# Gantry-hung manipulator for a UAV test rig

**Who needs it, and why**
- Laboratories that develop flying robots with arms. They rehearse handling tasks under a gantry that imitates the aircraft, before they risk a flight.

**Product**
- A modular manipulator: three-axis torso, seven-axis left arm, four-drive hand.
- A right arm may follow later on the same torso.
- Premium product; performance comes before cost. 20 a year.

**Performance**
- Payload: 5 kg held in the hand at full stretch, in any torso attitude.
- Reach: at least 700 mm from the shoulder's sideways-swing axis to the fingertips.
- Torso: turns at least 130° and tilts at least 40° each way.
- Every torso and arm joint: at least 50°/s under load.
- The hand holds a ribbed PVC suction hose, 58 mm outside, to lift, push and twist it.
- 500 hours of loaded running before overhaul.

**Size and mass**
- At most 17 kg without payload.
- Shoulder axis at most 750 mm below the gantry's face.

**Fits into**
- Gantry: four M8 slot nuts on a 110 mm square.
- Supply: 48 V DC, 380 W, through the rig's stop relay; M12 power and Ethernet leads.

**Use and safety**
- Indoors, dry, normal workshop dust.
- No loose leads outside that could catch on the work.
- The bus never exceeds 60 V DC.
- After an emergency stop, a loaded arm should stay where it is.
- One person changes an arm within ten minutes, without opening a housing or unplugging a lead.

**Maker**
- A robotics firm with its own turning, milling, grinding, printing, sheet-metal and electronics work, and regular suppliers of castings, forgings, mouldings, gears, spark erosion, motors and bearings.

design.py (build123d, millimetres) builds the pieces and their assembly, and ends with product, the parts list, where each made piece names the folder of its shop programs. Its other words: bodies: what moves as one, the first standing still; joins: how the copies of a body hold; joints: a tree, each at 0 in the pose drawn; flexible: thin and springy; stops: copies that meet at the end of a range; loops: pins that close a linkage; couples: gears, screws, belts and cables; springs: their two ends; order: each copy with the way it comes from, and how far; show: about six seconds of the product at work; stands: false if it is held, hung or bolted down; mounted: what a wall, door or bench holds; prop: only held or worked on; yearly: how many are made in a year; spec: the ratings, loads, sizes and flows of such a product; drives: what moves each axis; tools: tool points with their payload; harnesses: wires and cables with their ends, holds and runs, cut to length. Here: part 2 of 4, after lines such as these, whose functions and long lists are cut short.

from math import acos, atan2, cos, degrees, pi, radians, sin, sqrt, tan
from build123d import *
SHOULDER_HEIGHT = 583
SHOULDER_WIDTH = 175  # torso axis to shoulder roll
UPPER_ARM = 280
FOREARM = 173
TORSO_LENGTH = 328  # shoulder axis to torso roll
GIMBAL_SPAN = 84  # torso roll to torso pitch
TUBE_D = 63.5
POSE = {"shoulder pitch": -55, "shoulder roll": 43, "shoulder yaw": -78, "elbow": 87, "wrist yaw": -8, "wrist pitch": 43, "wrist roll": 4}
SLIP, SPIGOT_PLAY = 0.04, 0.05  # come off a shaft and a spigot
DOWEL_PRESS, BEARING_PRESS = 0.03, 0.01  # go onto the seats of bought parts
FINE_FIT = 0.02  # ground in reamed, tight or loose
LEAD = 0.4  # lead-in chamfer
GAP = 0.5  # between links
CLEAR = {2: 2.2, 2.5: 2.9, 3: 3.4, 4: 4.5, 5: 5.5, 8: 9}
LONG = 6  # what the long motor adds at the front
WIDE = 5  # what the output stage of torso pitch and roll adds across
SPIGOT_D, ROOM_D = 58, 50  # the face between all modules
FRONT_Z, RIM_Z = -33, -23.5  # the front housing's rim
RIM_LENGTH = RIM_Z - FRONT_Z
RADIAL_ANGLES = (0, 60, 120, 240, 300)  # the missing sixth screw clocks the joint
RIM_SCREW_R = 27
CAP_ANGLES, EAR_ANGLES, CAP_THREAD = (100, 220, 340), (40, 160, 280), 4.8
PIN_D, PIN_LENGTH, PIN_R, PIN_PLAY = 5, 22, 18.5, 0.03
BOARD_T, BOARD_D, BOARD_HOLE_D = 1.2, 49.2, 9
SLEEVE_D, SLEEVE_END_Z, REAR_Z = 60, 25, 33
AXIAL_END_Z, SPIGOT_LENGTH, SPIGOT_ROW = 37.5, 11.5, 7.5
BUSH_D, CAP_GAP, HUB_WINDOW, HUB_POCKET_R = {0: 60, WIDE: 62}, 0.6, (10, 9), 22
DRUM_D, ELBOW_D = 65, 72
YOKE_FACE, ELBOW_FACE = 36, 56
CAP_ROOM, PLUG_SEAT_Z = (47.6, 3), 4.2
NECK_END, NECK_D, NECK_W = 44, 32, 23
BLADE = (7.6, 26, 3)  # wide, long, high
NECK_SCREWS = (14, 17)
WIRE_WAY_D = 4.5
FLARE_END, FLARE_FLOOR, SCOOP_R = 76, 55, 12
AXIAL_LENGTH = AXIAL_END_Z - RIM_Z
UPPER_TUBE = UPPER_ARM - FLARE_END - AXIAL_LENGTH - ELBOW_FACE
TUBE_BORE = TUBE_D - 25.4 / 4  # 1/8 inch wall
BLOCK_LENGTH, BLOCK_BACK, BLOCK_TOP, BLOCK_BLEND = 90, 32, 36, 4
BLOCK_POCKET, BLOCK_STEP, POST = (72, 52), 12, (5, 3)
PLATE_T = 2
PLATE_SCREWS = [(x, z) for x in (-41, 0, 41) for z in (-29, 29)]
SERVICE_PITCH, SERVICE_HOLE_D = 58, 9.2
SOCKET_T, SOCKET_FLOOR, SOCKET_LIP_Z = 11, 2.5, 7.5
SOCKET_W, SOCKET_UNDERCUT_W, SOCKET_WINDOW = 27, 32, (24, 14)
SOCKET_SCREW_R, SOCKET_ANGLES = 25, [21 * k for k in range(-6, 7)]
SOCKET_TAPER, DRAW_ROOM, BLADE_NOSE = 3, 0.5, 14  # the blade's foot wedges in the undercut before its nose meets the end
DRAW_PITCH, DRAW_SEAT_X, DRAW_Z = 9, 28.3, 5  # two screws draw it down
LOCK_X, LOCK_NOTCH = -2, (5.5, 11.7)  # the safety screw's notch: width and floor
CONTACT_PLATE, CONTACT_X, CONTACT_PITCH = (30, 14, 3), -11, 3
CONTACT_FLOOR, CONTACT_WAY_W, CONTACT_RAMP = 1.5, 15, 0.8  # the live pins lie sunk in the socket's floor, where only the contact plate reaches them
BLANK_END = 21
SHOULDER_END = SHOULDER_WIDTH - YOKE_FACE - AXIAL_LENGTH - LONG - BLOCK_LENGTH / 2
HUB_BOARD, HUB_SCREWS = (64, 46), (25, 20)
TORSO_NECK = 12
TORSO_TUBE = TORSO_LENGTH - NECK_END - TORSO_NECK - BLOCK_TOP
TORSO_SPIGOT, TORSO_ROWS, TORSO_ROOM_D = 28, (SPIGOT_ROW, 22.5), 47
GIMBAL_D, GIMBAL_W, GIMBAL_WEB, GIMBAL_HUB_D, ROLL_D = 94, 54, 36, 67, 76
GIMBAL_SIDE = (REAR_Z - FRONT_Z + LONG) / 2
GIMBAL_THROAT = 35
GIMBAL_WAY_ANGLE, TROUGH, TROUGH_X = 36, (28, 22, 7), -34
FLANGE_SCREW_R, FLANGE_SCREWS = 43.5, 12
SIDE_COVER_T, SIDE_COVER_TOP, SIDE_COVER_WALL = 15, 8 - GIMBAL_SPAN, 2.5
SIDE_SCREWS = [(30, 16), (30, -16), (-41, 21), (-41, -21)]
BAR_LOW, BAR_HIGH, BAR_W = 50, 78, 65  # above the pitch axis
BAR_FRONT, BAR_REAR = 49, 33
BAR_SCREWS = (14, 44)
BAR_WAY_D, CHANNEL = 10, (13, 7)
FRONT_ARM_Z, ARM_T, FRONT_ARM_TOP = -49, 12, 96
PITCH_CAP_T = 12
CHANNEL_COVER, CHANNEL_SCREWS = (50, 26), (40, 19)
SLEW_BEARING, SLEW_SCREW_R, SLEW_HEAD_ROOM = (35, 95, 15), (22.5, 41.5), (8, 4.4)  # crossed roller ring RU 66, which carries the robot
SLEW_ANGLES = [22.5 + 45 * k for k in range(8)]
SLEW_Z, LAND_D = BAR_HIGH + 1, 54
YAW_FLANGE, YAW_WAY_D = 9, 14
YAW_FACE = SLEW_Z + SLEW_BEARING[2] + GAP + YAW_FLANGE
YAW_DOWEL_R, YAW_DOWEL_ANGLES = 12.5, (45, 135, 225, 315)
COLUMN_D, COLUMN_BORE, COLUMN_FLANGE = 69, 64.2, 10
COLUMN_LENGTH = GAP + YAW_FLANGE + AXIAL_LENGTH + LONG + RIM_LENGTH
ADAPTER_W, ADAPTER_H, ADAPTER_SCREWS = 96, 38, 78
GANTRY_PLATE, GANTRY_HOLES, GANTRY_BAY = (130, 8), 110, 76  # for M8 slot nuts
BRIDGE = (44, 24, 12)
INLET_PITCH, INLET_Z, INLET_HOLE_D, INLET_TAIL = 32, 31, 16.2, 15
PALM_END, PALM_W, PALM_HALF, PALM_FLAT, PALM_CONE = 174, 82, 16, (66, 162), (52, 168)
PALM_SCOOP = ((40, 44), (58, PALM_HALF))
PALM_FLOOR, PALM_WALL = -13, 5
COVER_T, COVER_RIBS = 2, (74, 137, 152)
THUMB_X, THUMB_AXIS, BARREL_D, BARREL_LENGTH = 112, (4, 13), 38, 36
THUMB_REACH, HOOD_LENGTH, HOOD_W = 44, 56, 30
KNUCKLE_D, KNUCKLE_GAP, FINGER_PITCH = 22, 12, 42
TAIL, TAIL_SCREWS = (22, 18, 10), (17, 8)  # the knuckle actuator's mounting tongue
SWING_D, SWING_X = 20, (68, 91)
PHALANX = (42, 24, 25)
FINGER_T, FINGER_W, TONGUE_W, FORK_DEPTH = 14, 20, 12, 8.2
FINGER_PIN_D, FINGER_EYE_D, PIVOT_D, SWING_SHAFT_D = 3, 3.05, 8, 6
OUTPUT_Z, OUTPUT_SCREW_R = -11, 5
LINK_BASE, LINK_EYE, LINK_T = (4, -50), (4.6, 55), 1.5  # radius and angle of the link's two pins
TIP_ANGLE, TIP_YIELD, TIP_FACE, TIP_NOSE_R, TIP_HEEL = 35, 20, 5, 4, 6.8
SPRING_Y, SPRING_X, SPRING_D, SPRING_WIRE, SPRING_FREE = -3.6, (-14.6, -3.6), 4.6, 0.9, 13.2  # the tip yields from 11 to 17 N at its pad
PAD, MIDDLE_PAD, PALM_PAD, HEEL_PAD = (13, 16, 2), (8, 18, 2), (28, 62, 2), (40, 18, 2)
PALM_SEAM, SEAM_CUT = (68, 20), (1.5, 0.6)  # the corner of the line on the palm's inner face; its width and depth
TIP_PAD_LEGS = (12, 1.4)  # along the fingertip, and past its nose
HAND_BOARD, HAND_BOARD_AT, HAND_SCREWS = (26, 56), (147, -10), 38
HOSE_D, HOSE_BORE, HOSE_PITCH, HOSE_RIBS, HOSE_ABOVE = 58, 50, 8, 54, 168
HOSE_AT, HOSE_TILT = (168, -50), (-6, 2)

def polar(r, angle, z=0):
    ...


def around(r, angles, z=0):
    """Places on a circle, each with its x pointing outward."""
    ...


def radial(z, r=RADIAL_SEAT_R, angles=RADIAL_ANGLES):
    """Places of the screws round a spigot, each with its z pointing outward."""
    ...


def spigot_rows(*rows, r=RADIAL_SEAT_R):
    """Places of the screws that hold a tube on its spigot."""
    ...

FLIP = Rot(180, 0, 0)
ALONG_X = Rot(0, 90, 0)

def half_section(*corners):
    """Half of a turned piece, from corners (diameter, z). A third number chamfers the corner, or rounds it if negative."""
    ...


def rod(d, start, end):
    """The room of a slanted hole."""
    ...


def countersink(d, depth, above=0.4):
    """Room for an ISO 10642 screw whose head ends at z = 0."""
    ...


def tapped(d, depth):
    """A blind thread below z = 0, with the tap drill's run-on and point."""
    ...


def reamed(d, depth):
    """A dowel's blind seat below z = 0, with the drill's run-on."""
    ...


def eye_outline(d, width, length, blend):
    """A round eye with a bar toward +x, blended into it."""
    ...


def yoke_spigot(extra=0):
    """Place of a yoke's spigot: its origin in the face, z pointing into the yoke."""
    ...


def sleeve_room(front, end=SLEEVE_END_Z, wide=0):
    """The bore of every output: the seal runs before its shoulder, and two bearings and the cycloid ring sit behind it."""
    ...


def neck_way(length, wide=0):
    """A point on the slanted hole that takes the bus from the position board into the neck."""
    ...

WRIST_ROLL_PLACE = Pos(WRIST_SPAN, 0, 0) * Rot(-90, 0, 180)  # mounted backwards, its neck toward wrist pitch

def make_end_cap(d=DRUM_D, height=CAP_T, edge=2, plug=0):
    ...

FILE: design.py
# ================================================================ shoulder block
SPARE_FACE = Location(Plane((BLOCK_LENGTH / 2, 0, 0), x_dir=(0, 0, -1), z_dir=(1, 0, 0)))  # x points down: the sockets open upward, and an arm's weight seats it
ARM_FACE = Rot(0, 0, 180) * SPARE_FACE
BACK_FACE = Location(Plane.XZ.offset(BLOCK_BACK))
HUB_PLACE = Location(Plane.XZ.offset(-BLOCK_STEP))


def make_shoulder_block():
    top = BLOCK_TOP + TORSO_SPIGOT
    with BuildPart() as front:  # the round front, blended into the torso's stub
        Cylinder(DRUM_D / 2, BLOCK_LENGTH, rotation=(0, 90, 0))
        Cylinder(TUBE_D / 2, top, rotation=(0, 0, -90), align=(Align.CENTER, Align.CENTER, Align.MIN))
        fillet([e for e in front.edges() if e.geom_type not in (GeomType.LINE, GeomType.CIRCLE)], BLOCK_BLEND)
        split(bisect_by=Plane.XZ, keep=Keep.BOTTOM)
        split(bisect_by=Plane.XY.offset(DRUM_D / 2 + 0.5), keep=Keep.BOTTOM)
    with BuildPart() as block:
        add(front.part)
        Box(BLOCK_LENGTH, BLOCK_BACK, DRUM_D, align=(Align.CENTER, Align.MAX, Align.CENTER))
        revolve(half_section((0, DRUM_D / 2), (TUBE_D - 0.1, DRUM_D / 2), (TUBE_D - 0.1, BLOCK_TOP), (SPIGOT_D - SPIGOT_PLAY, BLOCK_TOP), (SPIGOT_D - SPIGOT_PLAY, top, LEAD), (0, top)))
        revolve(half_section((0, 20), (20, 20), (20, BLOCK_TOP - 4), (TORSO_ROOM_D, BLOCK_TOP - 4), (TORSO_ROOM_D, top), (0, top)), mode=Mode.SUBTRACT)
        with Locations(spigot_rows(*(BLOCK_TOP + z for z in TORSO_ROWS), r=RIM_SCREW_R)):
            Cylinder(3 / 2, 8, mode=Mode.SUBTRACT)
        with BuildSketch(Plane(HUB_PLACE).offset(-POST[1])):
            RectangleRounded(*BLOCK_POCKET, 8.5)
        extrude(amount=DRUM_D, mode=Mode.SUBTRACT)
        with BuildSketch(Plane(HUB_PLACE)):
            with GridLocations(*HUB_SCREWS, 2, 2):
                Circle(POST[0] / 2)
        extrude(amount=-POST[1])
        Cylinder(12.5, BLOCK_LENGTH, rotation=(0, 90, 0), mode=Mode.SUBTRACT)
        with Locations(SPARE_FACE, ARM_FACE), Locations(around(SOCKET_SCREW_R, SOCKET_ANGLES)):
            add(tapped(3, 7.2), mode=Mode.SUBTRACT)
        with Locations(BACK_FACE), Locations(PLATE_SCREWS):
            add(tapped(2, 6.8), mode=Mode.SUBTRACT)
        with Locations(HUB_PLACE), GridLocations(*HUB_SCREWS, 2, 2):
            add(tapped(2, 3.6), mode=Mode.SUBTRACT)
    return block.part


def make_back_plate():
    with BuildPart() as plate:
        with BuildSketch():
            RectangleRounded(BLOCK_LENGTH, DRUM_D, 1)
        extrude(amount=PLATE_T)
        with GridLocations(SERVICE_PITCH, 0, 2, 1):
            Hole(SERVICE_HOLE_D / 2)
        with Locations((0, 0, PLATE_T)), Locations(PLATE_SCREWS):
            add(countersink(2, 3), mode=Mode.SUBTRACT)
    return plate.part


def make_panel_socket(d, height, thread, inside, plug, depth):
    with BuildPart() as socket:
        revolve(half_section((0, height - depth), (plug, height - depth), (plug, height), (d, height, 0.8), (d, 0), (thread, 0), (thread, -inside, 0.3), (0, -inside)))
    return socket.part


def make_panel_nut(thread, flats, height):
    with BuildPart() as nut:
        with BuildSketch():
            RegularPolygon(flats / 2, 6, major_radius=False)
            Circle(thread / 2, mode=Mode.SUBTRACT)
        extrude(amount=-height)
    return nut.part


def make_pad(size, corner=2):
    with BuildPart() as pad:
        with BuildSketch():
            RectangleRounded(size[0], size[1], corner)
        extrude(amount=size[2])
    return pad.part


def tongue_outline(width, limit, taper=0, back=0):
    """Round at the axis, and widening toward -x. With back it ends that much sooner, between the same flanks."""
    r = width / 2 + back * sin(radians(taper))
    x, y, _ = polar(r, 90 - taper)
    far = y + DRUM_D * tan(radians(taper))
    with BuildSketch() as tongue:
        with Locations((-back, 0)):
            Circle(r)
            Polygon((x, -y), (x, y), (x - DRUM_D, far), (x - DRUM_D, -far), align=None)
        Circle(limit / 2, mode=Mode.INTERSECT)
    return tongue.sketch


LOCK_PLACE = Pos(LOCK_X, LOCK_NOTCH[1] + 16, DRAW_Z) * Rot(-90, 0, 0)
BLADE_FOOT, CONTACT_Z = SOCKET_FLOOR + 0.1, CONTACT_FLOOR + 0.1
CONTACTS = [(x, track * CONTACT_PITCH) for x, track in ((-8, -1.5), (-3, -1.5), (-8, -0.5), (-3, -0.5), (-8, 0.5), (-8, 1.5))]  # each net keeps its own track as the blade slides in


def draw_screws(x=DRAW_SEAT_X):
    return [Pos(x, side * DRAW_PITCH / 2, DRAW_Z) * ALONG_X for side in (-1, 1)]


def make_contact_insert(size, sprung=False):
    """The bus crosses a socket on spring contacts, so that the arm slides off without a lead. Let go, they rise 0.5 and stay under the blade."""
    with BuildPart() as insert:
        with BuildSketch():
            RectangleRounded(size[0] - 0.1, size[1] - 0.1, 3.45)
        extrude(amount=size[2])
        if sprung:
            with BuildSketch(), Locations(CONTACTS):
                Circle(1)
            extrude(amount=CONTACT_Z)
        else:
            chamfer(insert.edges().group_by(Axis.Z)[0], CONTACT_RAMP)
    return insert.part


def make_socket_plate():
    with BuildPart() as plate:
        revolve(half_section((0, 0), (DRUM_D, 0, 0.3), (DRUM_D, SOCKET_T, LEAD), (0, SOCKET_T)))
        extrude(Plane.XY.offset(SOCKET_FLOOR) * tongue_outline(SOCKET_W, 80), amount=SOCKET_T, mode=Mode.SUBTRACT)
        extrude(Plane.XY.offset(SOCKET_FLOOR) * tongue_outline(SOCKET_UNDERCUT_W, 80, SOCKET_TAPER), amount=SOCKET_LIP_Z - SOCKET_FLOOR, mode=Mode.SUBTRACT)
        with BuildSketch():
            RectangleRounded(*SOCKET_WINDOW, 3.5)
        extrude(amount=SOCKET_FLOOR, mode=Mode.SUBTRACT)
        with BuildSketch(Plane.XY.offset(CONTACT_FLOOR)), Locations((SOCKET_WINDOW[0] / 2 + GAP, 0)):
            RectangleRounded(DRUM_D, CONTACT_WAY_W, 4, align=(Align.MAX, Align.CENTER))
        extrude(amount=SOCKET_FLOOR - CONTACT_FLOOR, mode=Mode.SUBTRACT)
        with Locations(around(SOCKET_SCREW_R, SOCKET_ANGLES, SOCKET_T)):
            CounterBoreHole(CLEAR[3] / 2, 3, 3.2)
        with Locations(LOCK_PLACE):
            Cylinder(3 / 2, 30, mode=Mode.SUBTRACT)
        with Locations(draw_screws(DRUM_D / 2)):
            CounterBoreHole(CLEAR[3] / 2, 3, DRUM_D / 2 - DRAW_SEAT_X, DRUM_D / 2 - BLADE_NOSE)
    return plate.part


def make_shoulder_connector(blank=False):
    """Its T-blade slides into a socket plate and is drawn tight in the taper. It holds the first drive, or only a cap."""
    foot, lip = BLADE_FOOT, SOCKET_LIP_Z - 0.03
    seat = SHOULDER_END - RIM_LENGTH
    if blank:
        d, hollow = DRUM_D, [(DRUM_D, BLANK_END), (ROOM_D, BLANK_END, LEAD), (ROOM_D, seat)]
    else:
        d, hollow = TUBE_D, [(TUBE_D, SHOULDER_END, LEAD), (SPIGOT_D, SHOULDER_END, LEAD), (SPIGOT_D, seat), (CAP_ROOM[0], seat), (CAP_ROOM[0], seat - CAP_ROOM[1])]
    with BuildPart() as connector:
        revolve(half_section((0, SOCKET_T), (d, SOCKET_T), *hollow, (0, hollow[-1][1])))
        extrude(Plane.XY.offset(lip) * tongue_outline(SOCKET_W - 2 * DRAW_ROOM, d), amount=SOCKET_T - lip)
        with BuildSketch(Plane.XY.offset(foot)):
            add(tongue_outline(SOCKET_UNDERCUT_W, d, SOCKET_TAPER, DRAW_ROOM))
            with Locations((BLADE_NOSE, 0)):
                Rectangle(d, d, align=(Align.MIN, Align.CENTER), mode=Mode.SUBTRACT)
            with Locations((LOCK_X, LOCK_NOTCH[1])):
                RectangleRounded(LOCK_NOTCH[0], 10, 1.6, align=(Align.CENTER, Align.MIN), mode=Mode.SUBTRACT)
        extrude(amount=lip - foot)
        with Locations(draw_screws(BLADE_NOSE)):
            add(tapped(3, 6.8), mode=Mode.SUBTRACT)
        if blank:
            with BuildSketch(Plane.XY.offset(CONTACT_Z)):  # a ridge that keeps chips off the live pins
                with Locations((-BLADE_NOSE, 0)):
                    Rectangle(BLADE_NOSE, CONTACT_PLATE[1], align=(Align.MAX, Align.CENTER))
            extrude(amount=lip - CONTACT_Z)
            with Locations(around(RIM_SCREW_R, [-a for a in CAP_ANGLES], BLANK_END)):
                add(tapped(2, CAP_THREAD), mode=Mode.SUBTRACT)
        else:
            with BuildSketch():
                with Locations((CONTACT_X, 0)):
                    RectangleRounded(*CONTACT_PLATE[:2], 3.5)
            extrude(amount=seat, mode=Mode.SUBTRACT)
            with Locations(radial(SHOULDER_END - RIM_LENGTH / 2)):
                add(countersink(3, 4), mode=Mode.SUBTRACT)
    return connector.part


def make_blank_connector():
    return make_shoulder_connector(blank=True)


def make_plain_board(size, holes):
    with BuildPart() as board:
        with BuildSketch():
            RectangleRounded(*size, 5)
        extrude(amount=BOARD_T)
        with Locations(holes):
            Hole(CLEAR[2] / 2)
    return board.part


HUB_HOLES = [(i * HUB_SCREWS[0] / 2, k * HUB_SCREWS[1] / 2) for i in (-1, 1) for k in (-1, 1)]
HAND_HOLES = [(0, k * HAND_SCREWS / 2) for k in (-1, 1)]


def make_hub_board():
    return make_plain_board(HUB_BOARD, HUB_HOLES)


def make_hand_board():
    return make_plain_board(HAND_BOARD, HAND_HOLES)


# ================================================================ torso
def make_torso_tube():
    depth = TORSO_SPIGOT + 1
    with BuildPart() as tube:
        revolve(half_section((SPIGOT_D, 0, LEAD), (TUBE_D, 0), (TUBE_D, TORSO_TUBE), (SPIGOT_D, TORSO_TUBE, LEAD), (SPIGOT_D, TORSO_TUBE - depth),
                             (TUBE_BORE, TORSO_TUBE - depth), (TUBE_BORE, depth), (SPIGOT_D, depth)))
        with Locations(spigot_rows(*TORSO_ROWS, *(TORSO_TUBE - z for z in TORSO_ROWS))):
            add(countersink(3, 4), mode=Mode.SUBTRACT)
    return tube.part


def make_torso_neck():
    floor, end = FLARE_FLOOR - NECK_END, TORSO_NECK + TORSO_SPIGOT
    with BuildPart() as neck:
        revolve(half_section((0, 0), (48, 0), (TUBE_D, 7, -3), (TUBE_D, TORSO_NECK), (SPIGOT_D - SPIGOT_PLAY, TORSO_NECK), (SPIGOT_D - SPIGOT_PLAY, end, LEAD),
                             (TORSO_ROOM_D, end, LEAD), (TORSO_ROOM_D, floor), (0, floor)))
        with BuildSketch():
            SlotOverall(BLADE[1] - 0.06, BLADE[0] - 0.06)
        extrude(amount=-BLADE[2])
        with BuildSketch():
            SlotOverall(BLADE[1] - 3, BLADE[0] - 3)
        extrude(amount=floor, both=True, mode=Mode.SUBTRACT)
        with GridLocations(NECK_SCREWS[1], NECK_SCREWS[0], 2, 2):
            Hole(CLEAR[4] / 2)
        with Locations(Rot(0, 0, -90)), Locations(spigot_rows(*(TORSO_NECK + z for z in TORSO_ROWS), r=RIM_SCREW_R)):
            Cylinder(3 / 2, 8, mode=Mode.SUBTRACT)
    return neck.part


# In the gimbal x points down and z is the roll axis.
GIMBAL_ROLL = Pos(0, 0, LONG / 2)
GIMBAL_MIDDLE = Location(Plane((-GIMBAL_SPAN, 0, 0), x_dir=(1, 0, 0), z_dir=(0, 1, 0)))
GIMBAL_PITCH = GIMBAL_MIDDLE * Pos(0, 0, GIMBAL_W / 2 - SLEEVE_END_Z)
GIMBAL_WAY = GIMBAL_PITCH * Rot(0, 0, GIMBAL_WAY_ANGLE)
FLANGE_PLACES = [GIMBAL_MIDDLE * turn * Pos(0, 0, GIMBAL_WEB / 2) for turn in (Location(), FLIP)]
SIDE_PLACES = [turn * Pos(0, 0, GIMBAL_SIDE) for turn in (Location(), FLIP)]
FLANGE_ANGLES = [(k + 0.5) * 360 / FLANGE_SCREWS for k in range(FLANGE_SCREWS)]


def make_gimbal():
    """The output of torso pitch, and the yoke of torso roll."""
    rim, rear = RIM_Z - LONG / 2, SLEEVE_END_Z + GAP + LONG / 2
    with BuildPart() as gimbal:
        extrude(Plane(GIMBAL_MIDDLE) * eye_outline(GIMBAL_D, 2 * GIMBAL_SIDE, GIMBAL_SPAN, 7), amount=GIMBAL_WEB / 2, both=True)
        with BuildSketch(Plane(GIMBAL_MIDDLE)):
            Circle(GIMBAL_HUB_D / 2)
        extrude(amount=GIMBAL_W / 2, both=True)
        extrude(Rot(0, 0, 180) * eye_outline(ROLL_D, GIMBAL_W, 47, 7), amount=GIMBAL_SIDE, both=True)
        with BuildSketch(*[Plane(p) for p in FLANGE_PLACES]):
            Circle(GIMBAL_D / 2 + 0.2)
            Circle(GIMBAL_HUB_D / 2, mode=Mode.SUBTRACT)
        extrude(amount=GIMBAL_W, mode=Mode.SUBTRACT)
        with BuildSketch(Plane(GIMBAL_MIDDLE)):  # lightening slots under the flanges
            for start in (75, 159):
                SlotArc(Edge.make_three_point_arc(*(polar(37.4, start + a) for a in (0, 32, 64))), 6.6)
        extrude(amount=GIMBAL_WEB / 2, both=True, mode=Mode.SUBTRACT)
        with Locations((-GIMBAL_THROAT, 0, rim)):
            Box(2 * ROLL_D, 2 * ROLL_D, rear - rim, align=(Align.MIN, Align.CENTER, Align.MIN), mode=Mode.SUBTRACT)
        revolve(half_section((0, -GIMBAL_SIDE), (SPIGOT_D + 2 * LEAD, -GIMBAL_SIDE), (SPIGOT_D, LEAD - GIMBAL_SIDE), (SPIGOT_D, 0), (BUSH_D[WIDE], 0),
                             (BUSH_D[WIDE], GIMBAL_SIDE - 0.2), (BUSH_D[WIDE] + 0.4, GIMBAL_SIDE), (0, GIMBAL_SIDE)), mode=Mode.SUBTRACT)
        with BuildSketch(Plane.XY.offset(-GIMBAL_SIDE)):  # trough for the bus
            with Locations((TROUGH_X, 0)):
                RectangleRounded(*TROUGH[:2], 6.5)
        extrude(amount=TROUGH[2], mode=Mode.SUBTRACT)
        add(GIMBAL_PITCH * sleeve_room(RIM_Z - LONG + GAP, wide=WIDE), mode=Mode.SUBTRACT)
        add(GIMBAL_WAY * rod(WIRE_WAY_D, neck_way(-8, WIDE), neck_way(40, WIDE)), mode=Mode.SUBTRACT)
        with Locations(radial(rim - RIM_LENGTH / 2, ROLL_D / 2 - GAP)):
            add(countersink(3, 10, 1.1), mode=Mode.SUBTRACT)
        with Locations(FLANGE_PLACES), Locations(around(FLANGE_SCREW_R, FLANGE_ANGLES)):
            add(tapped(2, 4.8), mode=Mode.SUBTRACT)
        with Locations(SIDE_PLACES), Locations(SIDE_SCREWS):
            add(tapped(2.5, 4.8), mode=Mode.SUBTRACT)
    return gimbal.part


def make_pitch_flange():
    height = (GIMBAL_W - GIMBAL_WEB) / 2
    with BuildPart() as flange:
        revolve(half_section((GIMBAL_HUB_D + 0.1, 7), (76, 0), (GIMBAL_D, 0), (GIMBAL_D, 4, 0.6), (80, 4), (80, height, 2), (GIMBAL_HUB_D + 0.1, height)))
        with Locations(around(FLANGE_SCREW_R, FLANGE_ANGLES, 4)):
            add(countersink(2, 5), mode=Mode.SUBTRACT)
    return flange.part


def make_side_cover():
    top = SIDE_COVER_TOP
    with BuildPart() as cover:
        extrude(Rot(0, 0, 180) * eye_outline(ROLL_D, GIMBAL_W, -top, 7), amount=SIDE_COVER_T)
        with BuildSketch(Plane.XZ) as side:  # it thins toward the top
            Polygon((top, 0), (ELBOW_D, 0), (ELBOW_D, SIDE_COVER_T), (-48, SIDE_COVER_T), (top, 13.5), align=None)
            fillet(side.vertices().sort_by_distance((-48, SIDE_COVER_T, 0))[0], 40)
        extrude(amount=ELBOW_D, both=True, mode=Mode.INTERSECT)
        extrude(Plane(Pos(0, 0, -GIMBAL_SIDE) * GIMBAL_MIDDLE) * eye_outline(GIMBAL_D + 1, 2 * GIMBAL_SIDE, GIMBAL_SPAN, 7), amount=ELBOW_D, both=True, mode=Mode.SUBTRACT)
        with BuildSketch():
            Circle(27)
            with Locations((-23, 0)):
                RectangleRounded(46, 32, 6.5)
        extrude(amount=SIDE_COVER_T - SIDE_COVER_WALL, mode=Mode.SUBTRACT)
        Cylinder(SPIGOT_D / 2 + 0.4, 2 * 0.8, mode=Mode.SUBTRACT)
        with Locations((0, 0, SIDE_COVER_T)), Locations(SIDE_SCREWS):
            CounterBoreHole(CLEAR[2.5] / 2, 2.5, 3)
    return cover.part


# The fork's arms stand in the coordinates of the pitch drive, the bar on the torso's axis.
ARM_SHIFT = GIMBAL_W / 2 - SLEEVE_END_Z
BAR_MIDDLE = (BAR_LOW + BAR_HIGH) / 2
FRONT_ARM_FACE = Pos(0, 0, FRONT_ARM_Z - ARM_T) * FLIP
REAR_ARM_FACE = Pos(0, 0, SLEEVE_END_Z + GAP + ARM_T)
CHANNEL_PLACE = FRONT_ARM_FACE * Pos(-DRUM_D / 2 - 0.3 - CHANNEL_COVER[0] / 2, 0, 0)


def arm_outline(top):
    with BuildSketch() as arm:
        Circle(BAR_W / 2)
        Rectangle(top, BAR_W, align=(Align.MAX, Align.CENTER))
        fillet(arm.vertices().group_by(Axis.X)[0], 3)
    return arm.sketch


def make_front_fork_arm():
    rim, outside = RIM_Z - LONG, FRONT_ARM_Z - ARM_T
    with BuildPart() as arm:
        extrude(Plane.XY.offset(outside) * arm_outline(FRONT_ARM_TOP), amount=ARM_T)
        with BuildSketch(Plane.XY.offset(FRONT_ARM_Z)):
            Circle(TUBE_D / 2)
        extrude(amount=rim - FRONT_ARM_Z)
        revolve(half_section((0, outside), (ROOM_D, outside), (ROOM_D, rim - RIM_LENGTH), (SPIGOT_D, rim - RIM_LENGTH), (SPIGOT_D, rim - LEAD),
                             (SPIGOT_D + 2 * LEAD, rim), (0, rim)), mode=Mode.SUBTRACT)
        with Locations((-BAR_LOW, 0, -BAR_FRONT - ARM_SHIFT)):  # rebate for the bar
            Box(FRONT_ARM_TOP, BAR_W, ARM_T, align=(Align.MAX, Align.CENTER, Align.MIN), mode=Mode.SUBTRACT)
        with BuildSketch(Plane.XY.offset(outside)):  # channel for the bus
            with Locations((-BAR_MIDDLE / 2, 0)):
                SlotCenterToCenter(BAR_MIDDLE, CHANNEL[0])
        extrude(amount=CHANNEL[1], mode=Mode.SUBTRACT)
        with Locations(FRONT_ARM_FACE * Pos(-BAR_MIDDLE, 0, 0)):
            Hole(BAR_WAY_D / 2)
            with GridLocations(*BAR_SCREWS, 2, 2):
                add(countersink(5, ARM_T), mode=Mode.SUBTRACT)
        with Locations(radial(rim - RIM_LENGTH / 2)):
            add(countersink(3, 4), mode=Mode.SUBTRACT)
        with Locations(CHANNEL_PLACE), GridLocations(*CHANNEL_SCREWS, 2, 2):
            add(tapped(2, 6.8), mode=Mode.SUBTRACT)
        with Locations(FRONT_ARM_FACE), Locations(around(RIM_SCREW_R, [-a for a in CAP_ANGLES])):
            add(tapped(2, 4.8), mode=Mode.SUBTRACT)
    return arm.part


def make_rear_fork_arm():
    inside = SLEEVE_END_Z + GAP
    with BuildPart() as arm:
        extrude(Plane.XY.offset(inside) * arm_outline(BAR_HIGH), amount=ARM_T)
        with Locations((-DRUM_D / 2 - 1, 0, REAR_Z)):  # step for the cap
            Box(2 * DRUM_D, BAR_W, ARM_T, align=(Align.MIN, Align.CENTER, Align.MIN), mode=Mode.SUBTRACT)
        with Locations((-BAR_LOW, 0, BAR_REAR - ARM_SHIFT)):  # rebate for the bar
            Box(BAR_HIGH, BAR_W, ARM_T, align=(Align.MAX, Align.CENTER, Align.MAX), mode=Mode.SUBTRACT)
        with Locations((0, 0, REAR_Z)):
            CounterSinkHole(BUSH_D[0] / 2, BUSH_D[0] / 2 + 0.2, counter_sink_angle=90)
        with Locations(REAR_ARM_FACE * Pos(-BAR_MIDDLE, 0, 0)), GridLocations(*BAR_SCREWS, 2, 2):
            add(countersink(5, ARM_T), mode=Mode.SUBTRACT)
    return arm.part


def make_channel_cover():
    with BuildPart() as cover:
        with BuildSketch():
            RectangleRounded(*CHANNEL_COVER, 3)
        extrude(amount=PLATE_T)
        with Locations((0, 0, PLATE_T)), GridLocations(*CHANNEL_SCREWS, 2, 2):
            add(countersink(2, 3), mode=Mode.SUBTRACT)
    return cover.part


def make_pitch_cap():
    return make_end_cap(DRUM_D, PITCH_CAP_T, 3)


def make_fork_bar():
    """It hangs from the slewing bearing's inner ring."""
    with BuildPart() as bar:
        with Locations((-BAR_REAR, 0, BAR_LOW)):
            Box(BAR_FRONT + BAR_REAR, BAR_W, BAR_HIGH - BAR_LOW, align=(Align.MIN, Align.CENTER, Align.MIN))
        with BuildSketch(Plane.XY.offset(BAR_HIGH)):
            Circle(LAND_D / 2)
        extrude(amount=SLEW_Z - BAR_HIGH)
        with Locations((0, 0, SLEW_Z)):
            Hole(YAW_WAY_D / 2, SLEW_Z - BAR_LOW - 6)
        add(rod(BAR_WAY_D, (0, 0, BAR_MIDDLE), (BAR_FRONT, 0, BAR_MIDDLE)), mode=Mode.SUBTRACT)
        with Locations(around(YAW_DOWEL_R, YAW_DOWEL_ANGLES, SLEW_Z)):
            add(reamed(PIN_D + SLIP, PIN_LENGTH / 2), mode=Mode.SUBTRACT)
        with Locations([p * FLIP for p in around(SLEW_SCREW_R[0], SLEW_ANGLES, BAR_LOW)]):
            CounterBoreHole(CLEAR[4] / 2, SLEW_HEAD_ROOM[0] / 2, SLEW_HEAD_ROOM[1])
        with Locations(Pos(BAR_FRONT, 0, BAR_MIDDLE) * ALONG_X, Pos(-BAR_REAR, 0, BAR_MIDDLE) * Rot(0, -90, 0)), GridLocations(*BAR_SCREWS, 2, 2):
            add(tapped(5, 11.4), mode=Mode.SUBTRACT)
    return bar.part


YAW_STUB_END = YAW_FLANGE + SLEW_BEARING[2]


def make_yaw_hub():
    """It passes only torque from the yaw drive to the fork bar, by dowels that find their own depth."""
    stub, floor = SLEW_BEARING[0] - SLIP, YAW_FLANGE - 4
    with BuildPart() as hub:
        revolve(half_section((ROOM_D, -SPIGOT_LENGTH, LEAD), (SPIGOT_D - SPIGOT_PLAY, -SPIGOT_LENGTH, LEAD), (SPIGOT_D - SPIGOT_PLAY, 0), (TUBE_D, 0), (TUBE_D, YAW_FLANGE, LEAD),
                             (stub, YAW_FLANGE), (stub, YAW_STUB_END, LEAD), (YAW_WAY_D, YAW_STUB_END, LEAD), (YAW_WAY_D, floor, 1.5), (ROOM_D, floor)))
        with Locations(spigot_rows(-SPIGOT_ROW, r=RIM_SCREW_R)):
            Cylinder(3 / 2, 6, mode=Mode.SUBTRACT)
        with Locations(around(YAW_DOWEL_R, YAW_DOWEL_ANGLES, YAW_STUB_END)):
            add(reamed(PIN_D - FINE_FIT, PIN_LENGTH / 2), mode=Mode.SUBTRACT)
    return hub.part


def make_yaw_column():
    """It stands round the yaw drive, and takes the robot's weight and tilting moment from the slewing bearing to the adapter."""
    flange, upper = SLEW_BEARING[1], COLUMN_LENGTH - COLUMN_FLANGE
    with BuildPart() as column:
        revolve(half_section((COLUMN_BORE, 0, LEAD), (flange, 0, LEAD), (flange, COLUMN_FLANGE), (COLUMN_D, COLUMN_FLANGE), (COLUMN_D, upper), (flange, upper),
                             (flange, COLUMN_LENGTH, LEAD), (COLUMN_BORE, COLUMN_LENGTH, LEAD)))
        with Locations(around(SLEW_SCREW_R[1], SLEW_ANGLES)):
            Hole(4 / 2)
    return column.part


# The adapter's z is 0 at the lower edge of its boss.
ADAPTER_FLOOR, ADAPTER_TOP = RIM_LENGTH + 6, RIM_LENGTH + ADAPTER_H
INLET_PLACES = [Pos(x, -ADAPTER_W / 2, INLET_Z) * Rot(90, 0, 0) for x in (-INLET_PITCH / 2, INLET_PITCH / 2)]
BRIDGE_PLACE = Pos(0, 30, ADAPTER_FLOOR)


def make_gantry_adapter():
    with BuildPart() as adapter:
        Cylinder((COLUMN_BORE - 0.2) / 2, RIM_LENGTH, align=(Align.CENTER, Align.CENTER, Align.MIN))
        with BuildSketch(Plane.XY.offset(RIM_LENGTH)):
            RectangleRounded(ADAPTER_W, ADAPTER_W, 10)
        extrude(amount=ADAPTER_H)
        with BuildSketch(Plane.XY.offset(ADAPTER_FLOOR)):
            for turn in (0, 90):
                RectangleRounded(ADAPTER_W - 6, ADAPTER_SCREWS - 10, 6.5, rotation=turn)
        extrude(amount=ADAPTER_H, mode=Mode.SUBTRACT)
        revolve(half_section((0, 0), (SPIGOT_D + 2 * LEAD, 0), (SPIGOT_D, LEAD), (SPIGOT_D, RIM_LENGTH), (ROOM_D, RIM_LENGTH), (ROOM_D, ADAPTER_FLOOR), (0, ADAPTER_FLOOR)), mode=Mode.SUBTRACT)
        with Locations(radial(RIM_LENGTH / 2, angles=[a + 180 for a in RADIAL_ANGLES])):
            add(countersink(3, 4, 0.55), mode=Mode.SUBTRACT)
        with Locations(around(SLEW_SCREW_R[1], SLEW_ANGLES, ADAPTER_FLOOR - 0.2)):
            add(countersink(4, ADAPTER_FLOOR - RIM_LENGTH), mode=Mode.SUBTRACT)
        with Locations(INLET_PLACES):  # M12 panel sockets, M16 x 1.5
            Cylinder(INLET_HOLE_D / 2, 8, mode=Mode.SUBTRACT)
        with Locations((0, 0, ADAPTER_TOP)), GridLocations(ADAPTER_SCREWS, ADAPTER_SCREWS, 2, 2):
            add(tapped(5, 13.4), mode=Mode.SUBTRACT)
        with Locations(BRIDGE_PLACE), GridLocations(BRIDGE[0] + 8, 0, 2, 1):
            Hole(3 / 2, ADAPTER_FLOOR - RIM_LENGTH)
    return adapter.part


def make_gantry_plate():
    side, thickness = GANTRY_PLATE
    with BuildPart() as plate:
        with BuildSketch():
            RectangleRounded(side, side, 10)
            with PolarLocations((ADAPTER_W + GANTRY_BAY) / 2, 4):
                RectangleRounded(GANTRY_BAY, GANTRY_BAY, 12, mode=Mode.SUBTRACT)
        extrude(amount=thickness)
        with GridLocations(GANTRY_HOLES, GANTRY_HOLES, 2, 2):
            Hole(CLEAR[8] / 2)
        with Locations((0, 0, thickness - 0.2)), GridLocations(ADAPTER_SCREWS, ADAPTER_SCREWS, 2, 2):
            add(countersink(5, thickness), mode=Mode.SUBTRACT)
    return plate.part


def make_network_bridge():
    with BuildPart() as bridge:
        with BuildSketch():
            RectangleRounded(*BRIDGE[:2], 2)
        extrude(amount=BRIDGE[2])
        with BuildSketch():
            SlotCenterToCenter(BRIDGE[0] + 8, 8)
            with GridLocations(BRIDGE[0] + 8, 0, 2, 1):
                Circle(CLEAR[3] / 2, mode=Mode.SUBTRACT)
        extrude(amount=2)
    return bridge.part


# ================================================================ hand
KNUCKLE_PLACES = [Pos(PALM_END + KNUCKLE_GAP, 0, z) * FLIP for z in (FINGER_PITCH / 2, -FINGER_PITCH / 2)]
THUMB_PLACE = Pos(THUMB_X, *THUMB_AXIS)
THUMB_KNUCKLE = Pos(0, -THUMB_REACH, 0) * Rot(0, 0, -90)
NOTCH = (THUMB_X - BARREL_LENGTH / 2 - GAP, THUMB_X + BARREL_LENGTH / 2 + GAP, THUMB_AXIS[1] - BARREL_D / 2 - 1)
PALM_SOCKET = Rot(0, 0, 180) * yoke_spigot()
PALM_RADIAL = [PALM_SOCKET * p for p in spigot_rows(-SPIGOT_ROW)]
SWING_SCREWS = [Pos(x, -PALM_HALF, THUMB_AXIS[1]) * Rot(90, 0, 0) for x in (SWING_X[0] + 5, SWING_X[1] - 5)]
BARREL_SCREW = Pos(5 - BARREL_LENGTH / 2, 18.5, 0) * Rot(-90, 0, 0)


def back_plane(y):
    """Seen from the back of the hand: the sketch's y is the hand's -z."""
    return Plane((0, y, 0), x_dir=(1, 0, 0), z_dir=(0, 1, 0))


def palm_flat(x):
    """Half the width of the palm's flat back."""
    d = TUBE_D + (PALM_W - TUBE_D) * (x - PALM_CONE[0]) / (PALM_CONE[1] - PALM_CONE[0])
    return sqrt(d * d / 4 - PALM_HALF ** 2)


COVER_SCREWS = [(x, side * (palm_flat(x) - 3.2)) for x in (82, 144.5) for side in (-1, 1)] + [(THUMB_X, palm_flat(THUMB_X) - 3.2)]


def tail_screws(wall):
    """Places of the two screws that hold a knuckle actuator, in the digit's coordinates."""
    return [Pos(-TAIL_SCREWS[0], wall, side * TAIL_SCREWS[1] / 2) * Rot(-90, 0, 0) for side in (-1, 1)]


def back_outline(inset, notch_inset, corner):
    """The palm's back, round the thumb's notch."""
    x0, x1 = PALM_FLAT
    with BuildSketch() as back:
        Polygon((x0, inset - palm_flat(x0)), (x1, inset - palm_flat(x1)), (x1, palm_flat(x1) - inset), (x0, palm_flat(x0) - inset), align=None)
        with Locations((THUMB_X, notch_inset - NOTCH[2])):
            Rectangle(NOTCH[1] - NOTCH[0] + 2 * notch_inset, PALM_W, align=(Align.CENTER, Align.MAX), mode=Mode.SUBTRACT)
        fillet(back.vertices(), corner)
    return back.sketch


def palm_blank():
    seat, room = YOKE_FACE + SPIGOT_LENGTH + 0.3, PALM_FLAT[0] + 2
    return half_section((0, room), (24, room), (24, 56), (44, seat), (SPIGOT_D, seat), (SPIGOT_D, YOKE_FACE, LEAD), (TUBE_D, YOKE_FACE, 0.2),
                        (TUBE_D, PALM_CONE[0]), (PALM_W, PALM_CONE[1]), (PALM_W, PALM_END, -5), (0, PALM_END))

def make_palm():
    with BuildPart() as blank:
        revolve(palm_blank())
    with BuildPart() as palm:
        add(ALONG_X * blank.part)
        with BuildSketch() as side:  # scooped from the round wrist to the flat hand, bevelled toward the knuckles
            half = [(YOKE_FACE, PALM_SCOOP[0][1]), *PALM_SCOOP, (PALM_FLAT[1], PALM_HALF)]
            Polygon(*[(x, -y) for x, y in half[:3]], (PALM_END - 1, -PALM_HALF), (PALM_END, 1 - PALM_HALF), (PALM_END, 9), *half[::-1], align=None)
            fillet([v for v in side.vertices() if v.X == PALM_SCOOP[1][0]], 14)
        extrude(amount=PALM_W, both=True, mode=Mode.INTERSECT)
        with Locations((THUMB_X, 0, NOTCH[2])):
            Box(NOTCH[1] - NOTCH[0], PALM_W, PALM_W, align=(Align.CENTER, Align.CENTER, Align.MIN), mode=Mode.SUBTRACT)
        extrude(back_plane(PALM_FLOOR) * back_outline(PALM_WALL, 2, 4.2), amount=PALM_W, mode=Mode.SUBTRACT)
        with BuildSketch(back_plane(PALM_FLOOR)):  # posts for the board
            with Locations((HAND_BOARD_AT[0], 0)), Locations(HAND_HOLES):
                Circle(2.5)
        extrude(amount=HAND_BOARD_AT[1] - PALM_FLOOR)
        with Locations(back_plane(HAND_BOARD_AT[1])), Locations((HAND_BOARD_AT[0], 0)), Locations(HAND_HOLES):
            Hole(2 / 2)
        with BuildSketch(back_plane(THUMB_AXIS[0] - 4.5)):  # the swing actuator's shaft drops through here
            with Locations((NOTCH[0] - 1, -THUMB_AXIS[1])):
                Rectangle(3, 9)
        extrude(amount=PALM_W, mode=Mode.SUBTRACT)
        add(rod(PIVOT_D, (YOKE_FACE, *THUMB_AXIS), (NOTCH[1] + 3, *THUMB_AXIS)), mode=Mode.SUBTRACT)  # the pivot's seat, reamed from the wrist
        with BuildSketch(Plane.YZ.offset(PALM_END)):
            with GridLocations(0, FINGER_PITCH, 1, 2):
                SlotOverall(TAIL[1], TAIL[2], rotation=90)
        extrude(amount=PALM_FLAT[1] - PALM_END - 3, mode=Mode.SUBTRACT)
        with BuildSketch(Plane.XZ.offset(PALM_HALF)):
            x, z = PALM_SEAM
            for middle in ((x, -z), ((x + THUMB_X) / 2, z)):
                SlotCenterPoint(middle, PALM_SEAM, SEAM_CUT[0])
        extrude(amount=-SEAM_CUT[1], mode=Mode.SUBTRACT)
        with Locations([k * p for k in KNUCKLE_PLACES for p in tail_screws(PALM_HALF)]):
            add(countersink(2.5, PALM_HALF), mode=Mode.SUBTRACT)
        with Locations(SWING_SCREWS + PALM_RADIAL):
            add(countersink(3, 4), mode=Mode.SUBTRACT)
        with Locations(back_plane(PALM_HALF)), Locations(COVER_SCREWS):
            add(tapped(2, 4.8), mode=Mode.SUBTRACT)
    return palm.part


def make_palm_cover():
    with BuildPart() as cover:
        extrude(back_outline(0, 0, 2.2), amount=COVER_T)
        with BuildSketch(Plane.XY.offset(COVER_T)):
            for x in COVER_RIBS:
                with Locations((x, 0)):
                    SlotOverall(2 * palm_flat(x) - 1, 3, rotation=90)
        extrude(amount=1)
        with Locations((0, 0, COVER_T)), Locations(COVER_SCREWS):
            add(countersink(2, 3), mode=Mode.SUBTRACT)
    return cover.part


def make_palm_pad():
    return make_pad(PALM_PAD)


def make_heel_pad():
    return make_pad(HEEL_PAD, 5)


def make_finger_pad():
    return make_pad(PAD)


def make_middle_pad():
    return make_pad(MIDDLE_PAD)


def make_tip_pad():
    """A strip that wraps the fingertip's nose; its origin is the centre of the nose's round."""
    inner, outer = TIP_NOSE_R, TIP_NOSE_R + PAD[2]
    with BuildPart() as pad:
        with BuildSketch():
            Circle(outer)
            Circle(inner, mode=Mode.SUBTRACT)
            Rectangle(outer, outer, align=Align.MIN, mode=Mode.INTERSECT)
            with Locations((0, inner)):
                Rectangle(TIP_PAD_LEGS[0], PAD[2], align=(Align.MAX, Align.MIN))
            with Locations((inner, 0)):
                Rectangle(PAD[2], TIP_PAD_LEGS[1], align=(Align.MIN, Align.MAX))
        extrude(amount=PAD[1] / 2, both=True)
    return pad.part


def make_thumb_base():
    """A barrel on the swing axis, with a hood round the thumb's knuckle."""
    mouth = KNUCKLE_GAP - THUMB_REACH
    with BuildPart() as base:
        Cylinder(BARREL_D / 2, BARREL_LENGTH, rotation=(0, 90, 0))
        with BuildSketch(Plane.YZ) as hood:
            Rectangle(HOOD_LENGTH, BARREL_D, align=(Align.MAX, Align.CENTER))
            fillet(hood.vertices().group_by(Axis.X)[0], 2)
        extrude(amount=HOOD_W / 2, both=True)
        with BuildSketch(Plane.YZ.offset(2.5 - HOOD_W / 2)):
            with Locations((mouth, 0)):
                RectangleRounded(HOOD_LENGTH, BARREL_D - 6, 4.5, align=(Align.MAX, Align.CENTER))
        extrude(amount=HOOD_W, mode=Mode.SUBTRACT)
        with BuildSketch(back_plane(mouth)):
            SlotOverall(TAIL[1], TAIL[2], rotation=90)
        extrude(amount=TAIL[0] - KNUCKLE_GAP + 1, mode=Mode.SUBTRACT)
        add(rod(8, (0, mouth, 0), (0, 5, 0)), mode=Mode.SUBTRACT)
        add(rod(PIVOT_D, (0, 0, 0), (BARREL_LENGTH, 0, 0)), mode=Mode.SUBTRACT)
        add(rod(SWING_SHAFT_D, (0, 0, 0), (-BARREL_LENGTH, 0, 0)), mode=Mode.SUBTRACT)
        with Locations(BARREL_SCREW):
            Cylinder(3 / 2, BARREL_D - 2, mode=Mode.SUBTRACT)
        with Locations([THUMB_KNUCKLE * p for p in tail_screws(HOOD_W / 2)]):
            add(countersink(2.5, HOOD_W / 2), mode=Mode.SUBTRACT)
    return base.part


def make_thumb_pivot():
    """Hollow, for the thumb's lead."""
    with BuildPart() as pivot:
        revolve(half_section((5, -10, LEAD), (PIVOT_D - SLIP, -10, LEAD), (PIVOT_D - SLIP, -0.2), (PIVOT_D + DOWEL_PRESS, 0), (PIVOT_D + DOWEL_PRESS, 2), (10, 2), (10, 3), (5, 3, LEAD)))
    return pivot.part


def make_swing_case():
    with BuildPart() as case:
        with BuildSketch(Plane.YZ.offset(SWING_X[0])):
            with Locations(THUMB_AXIS):
                Circle(SWING_D / 2)
                Rectangle(THUMB_AXIS[0] - PALM_FLOOR, 14, align=(Align.MAX, Align.CENTER))
        extrude(amount=SWING_X[1] - SWING_X[0])
        with Locations(SWING_SCREWS):
            Cylinder(3 / 2, 2 * 12, mode=Mode.SUBTRACT)
    return case.part


def make_swing_shaft():
    with BuildPart() as shaft:
        with BuildSketch(Plane.YZ.offset(SWING_X[1] + 0.1)):
            with Locations(THUMB_AXIS):
                Circle(SWING_SHAFT_D / 2 - 0.01)
                with Locations((3, 0)):
                    Rectangle(1, 6, mode=Mode.SUBTRACT)
        extrude(amount=12)
    return shaft.part


def make_knuckle_case():
    with BuildPart() as case:
        revolve(half_section((0, -5), (KNUCKLE_D, -5, 0.3), (KNUCKLE_D, FINGER_W / 2, 0.6), (0, FINGER_W / 2)))
        with BuildSketch(Plane.YZ.offset(-TAIL[0])):
            SlotOverall(TAIL[1] - 0.08, TAIL[2] - 0.08, rotation=90)
        extrude(amount=TAIL[0] - KNUCKLE_D / 2 + 1.5)
        with Locations(tail_screws(0)):
            Cylinder(2.5 / 2, TAIL[2], mode=Mode.SUBTRACT)
        with Locations(polar(*LINK_BASE, FINGER_W / 2)):
            Cylinder(2 / 2, 2 * 4.5, mode=Mode.SUBTRACT)
    return case.part


def make_knuckle_output():
    with BuildPart() as output:
        revolve(half_section((0, OUTPUT_Z), (18, OUTPUT_Z, 0.3), (18, -5.2), (0, -5.2)))
        with Locations((0, 0, OUTPUT_Z)), PolarLocations(OUTPUT_SCREW_R, 3):
            Cylinder(2 / 2, 2 * 4.5, mode=Mode.SUBTRACT)
    return output.part


def make_proximal_phalanx():
    length, tongue, cheek = PHALANX[0], TONGUE_W / 2 - 0.2, OUTPUT_Z - 3
    root, neck = KNUCKLE_D / 2 + 2, length - FORK_DEPTH - 1.5
    with BuildPart() as phalanx:
        with BuildSketch():
            add(eye_outline(KNUCKLE_D - 2, FINGER_T, length, 12))
            with Locations((length, 0)):
                Circle(FINGER_T / 2)
                Circle(FINGER_EYE_D / 2, mode=Mode.SUBTRACT)
        extrude(amount=FINGER_W, both=True)
        with BuildSketch(Plane.XZ):
            Polygon((-KNUCKLE_D, cheek), (root + 2, cheek), (neck, -FINGER_W / 2), (neck, -tongue), (2 * length, -tongue), (2 * length, tongue), (neck, tongue),
                    (neck, FINGER_W / 2 - 0.3), (root, FINGER_W / 2 - 0.3), (root, OUTPUT_Z), (-KNUCKLE_D, OUTPUT_Z), align=None)
        extrude(amount=FINGER_W, both=True, mode=Mode.INTERSECT)
        with Locations([p * FLIP for p in around(OUTPUT_SCREW_R, (0, 120, 240), cheek)]):
            add(countersink(2, 3), mode=Mode.SUBTRACT)
    return phalanx.part


def make_middle_phalanx():
    length = PHALANX[1]
    with BuildPart() as phalanx:
        with BuildSketch():
            with Locations((length / 2, 0)):
                SlotCenterToCenter(length, FINGER_T)
            with Locations((0, 0), (length, 0)):
                Circle((FINGER_PIN_D - DOWEL_PRESS) / 2, mode=Mode.SUBTRACT)
        extrude(amount=FINGER_W / 2, both=True)
        with BuildSketch(Plane.XZ):
            with Locations((FORK_DEPTH - 10, 0), (length - FORK_DEPTH + 10, 0)):
                RectangleRounded(20, TONGUE_W, 2.1)
        extrude(amount=FINGER_T, both=True, mode=Mode.SUBTRACT)
        with Locations(polar(*LINK_EYE, FINGER_W / 2)):
            Cylinder(2 / 2, FINGER_W / 2, mode=Mode.SUBTRACT)
        add(rod(SPRING_D + 0.6, (length + SPRING_X[0], SPRING_Y, 0), (length, SPRING_Y, 0)), mode=Mode.SUBTRACT)
    return phalanx.part


TIP_END = PHALANX[2] - PAD[2]
TIP_PAD_PLACE = Rot(0, 0, TIP_ANGLE) * Pos(TIP_END - TIP_NOSE_R, TIP_FACE - TIP_NOSE_R, 0)


def make_fingertip():
    """Drawn as the spring holds it: its heel lies on the middle phalanx, and its horn stops it when it yields."""
    horn = (FORK_DEPTH - TIP_HEEL * sin(radians(TIP_YIELD))) / cos(radians(TIP_YIELD))
    with BuildPart() as tip:
        with BuildSketch(Plane.XY.rotated((0, 0, TIP_ANGLE))) as nose:
            Polygon((4.5, -7), (14, -7), (TIP_END, -3.5), (TIP_END, TIP_FACE), (4.5, TIP_FACE), align=None)
            fillet([v for v in nose.vertices() if v.X > 10], TIP_NOSE_R)
            Circle(FINGER_T / 2 + GAP, mode=Mode.SUBTRACT)
        extrude(amount=FINGER_W / 2, both=True)
        with BuildSketch(Plane.XY.rotated((0, 0, TIP_ANGLE))):
            Circle(FINGER_T / 2 - 0.2)
            Polygon((0, 0.2 - FINGER_T / 2), (4.5, -7), (9, -7), (9, TIP_FACE), (0, TIP_FACE), align=None)
        extrude(amount=TONGUE_W / 2 - 0.2, both=True)
        with BuildSketch():
            Polygon((-FORK_DEPTH, 6), (-FORK_DEPTH, 1), (-horn, -TIP_HEEL), (0, -TIP_HEEL), (0, 6), align=None)
        extrude(amount=TONGUE_W / 2 - 2.2, both=True)
        Hole(FINGER_EYE_D / 2)
        add(rod(SPRING_D + 0.6, (SPRING_X[0], SPRING_Y, 0), (SPRING_X[1], SPRING_Y, 0)), mode=Mode.SUBTRACT)
    return tip.part


def make_tip_spring():
    with BuildPart() as spring:
        with BuildSketch():
            Circle(SPRING_D / 2)
            Circle(SPRING_D / 2 - SPRING_WIRE, mode=Mode.SUBTRACT)
        extrude(amount=SPRING_X[1] - SPRING_X[0])
    return spring.part


LINK_LENGTH = (Vector(PHALANX[0], 0) + polar(*LINK_EYE) - polar(*LINK_BASE)).length


def make_finger_link():
    with BuildPart() as link:
        with BuildSketch():
            with Locations((LINK_LENGTH / 2, 0)):
                SlotCenterToCenter(LINK_LENGTH, 6.5)
                with GridLocations(LINK_LENGTH, 0, 2, 1):
                    Circle(3 / 2, mode=Mode.SUBTRACT)
        extrude(amount=LINK_T)
    return link.part


def make_link_screw():
    with BuildPart() as screw:
        revolve(half_section((0, 3.6), (5, 3.6, 0.3), (5, 2), (3 - SLIP, 2), (3 - SLIP, 0), (2, 0), (2, -3.5, 0.2), (0, -3.5)))
        with BuildSketch(Plane.XY.offset(3.6)):
            RegularPolygon(0.75, 6, major_radius=False)
        extrude(amount=-1.2, mode=Mode.SUBTRACT)
    return screw.part


def make_hose():
    root, bottom = HOSE_D / 2 - 1.8, HOSE_ABOVE - HOSE_RIBS * HOSE_PITCH
    with BuildPart() as hose:
        with BuildSketch(Plane.XZ):
            with BuildLine():
                for z in range(bottom, HOSE_ABOVE, HOSE_PITCH):
                    ThreePointArc((root, z), (HOSE_D / 2, z + HOSE_PITCH / 2), (root, z + HOSE_PITCH))
                Polyline((root, HOSE_ABOVE), (HOSE_BORE / 2, HOSE_ABOVE), (HOSE_BORE / 2, bottom), (root, bottom))
            make_face()
        revolve()
    return hose.part


# ================================================================ the chain; in each link x points to the hand
BLOCK = Pos(0, 0, SHOULDER_HEIGHT)
GIMBAL = BLOCK * Location(Plane((0, 0, TORSO_LENGTH), x_dir=(0, 0, -1), z_dir=(0, 1, 0)))
BAR = BLOCK * Pos(0, 0, TORSO_LENGTH + GIMBAL_SPAN)
ADAPTER = BAR * Pos(0, 0, YAW_FACE + AXIAL_LENGTH + LONG)
YAW = BAR * Pos(0, 0, YAW_FACE + AXIAL_END_Z) * Rot(0, 180, 0)
SHOULDER = BLOCK * Rot(0, 0, 180) * Rot(POSE["shoulder pitch"], 0, 0) * Pos(SHOULDER_WIDTH, 0, 0)
SHOULDER_OUT = SHOULDER * Rot(0, 0, POSE["shoulder roll"])
ELBOW = SHOULDER_OUT * Rot(POSE["shoulder yaw"], 0, 0) * Pos(UPPER_ARM, 0, LONG / 2)
ELBOW_OUT = ELBOW * Rot(0, 0, POSE["elbow"])
WRIST = ELBOW_OUT * Pos(FOREARM, 0, -LONG / 2) * Rot(POSE["wrist yaw"], 0, 0)
WRIST_OUT = WRIST * Rot(0, 0, POSE["wrist pitch"])
HAND_YOKE = WRIST_OUT * WRIST_ROLL_PLACE * Rot(0, 0, POSE["wrist roll"])
HAND = HAND_YOKE * Rot(0, 0, 180)
UPPER_TUBE_PLACE = ELBOW * yoke_spigot(LONG) * Pos(0, 0, -UPPER_TUBE)
HOSE_PLACE = HAND * Pos(*HOSE_AT, 0) * Rot(*HOSE_TILT, 0)
BEFORE_SPIGOT = Pos(0, 0, -AXIAL_END_Z)
BEHIND_BELL = Pos(0, 0, FLARE_END - NECK_END - RIM_Z)

RANGES = {"torso yaw": (-150, 150), "torso pitch": (-45, 45), "torso roll": (-45, 45), "shoulder pitch": (-170, 170), "shoulder roll": (-90, 90),
          "shoulder yaw": (-170, 170), "elbow": (-35, 115), "wrist yaw": (-170, 170), "wrist pitch": (-90, 90), "wrist roll": (-90, 90)}  # from the straight arm, kept by the controllers
EFFICIENCY = 0.7  # of both stages, an estimate
MOTORS = {0: (0.25, 3.4, 5000), LONG: (0.42, 4.4, 3800)}  # N m without end, at A and rpm
LIMITS = {0: (60, 90), WIDE: (105, 130)}  # N m that the controllers allow each output stage: without end, and for seconds

places, bodies = {}, {"gantry": []}
joins, joints, couples, drives, loops, springs, stops, order, harnesses = ([] for _ in range(9))
UP, DOWN = (0, 0, 1), (0, 0, -1)


def at(frame, *point):
    return [round(v, 4) for v in (frame * Pos(*(point or (0, 0, 0)))).position]


def way(frame, direction=UP):
    return [round(v, 6) for v in ((frame * Pos(direction)).position - frame.position).normalized()]


def copies(piece, body, where):
    """Notes copies of a piece on a body, and gives their names."""
    known = places.setdefault(piece, [])
    names = [f"{piece}-{len(known) + k + 1}" for k in range(len(where))]
    known += where
    bodies.setdefault(body, []).extend(names)
    return names


def fit(steps, piece, body, place, come=UP, travel=40, join=None):
    """One copy, with its step: it comes from that side of its own place, or lies there first."""
    name, = copies(piece, body, [place])
    steps.append({"put": [name], "from": way(place, come), "travel": travel} if steps else {"put": [name]})
    if join:
        joins.append([name, *join])
    return name


def screw(steps, piece, body, where, travel=22):
    """Screws or pins, each along its own axis; those that point the same way share a step. Every screw goes in with sealing threadlocker."""
    names = copies(piece, body, list(where))
    for name, place in zip(names, where):
        if name != names[0] and steps[-1]["from"] == way(place):
            steps[-1]["put"].append(name)
        else:
            steps.append({"put": [name], "from": way(place), "travel": travel})
    return names


def bearing(steps, kind, inner_body, outer_body, place, come=UP):
    rings = copies(f"{kind} inner ring", inner_body, [place]) + copies(f"{kind} outer ring", outer_body, [place])
    steps.append({"put": rings, "from": way(place, come), "travel": 45})
    return rings


def group(steps, name, inner, frame, come, travel=70):
    steps += [{"group": name, "steps": inner}, {"put": [f"@{name}"], "from": way(frame, come), "travel": travel}]
    return f"@{name}"


def hinge(name, on, moves, frame, **more):
    joints.append({"name": name, "type": "hinge", "on": on, "moves": moves, "at": at(frame), "axis": way(frame), **more})


def on(frame, where):
    return [frame * (p if isinstance(p, Location) else Pos(p)) for p in where]


def grid(pitch):
    return [(i * pitch[0] / 2, k * pitch[1] / 2) for i in (-1, 1) for k in (-1, 1)]
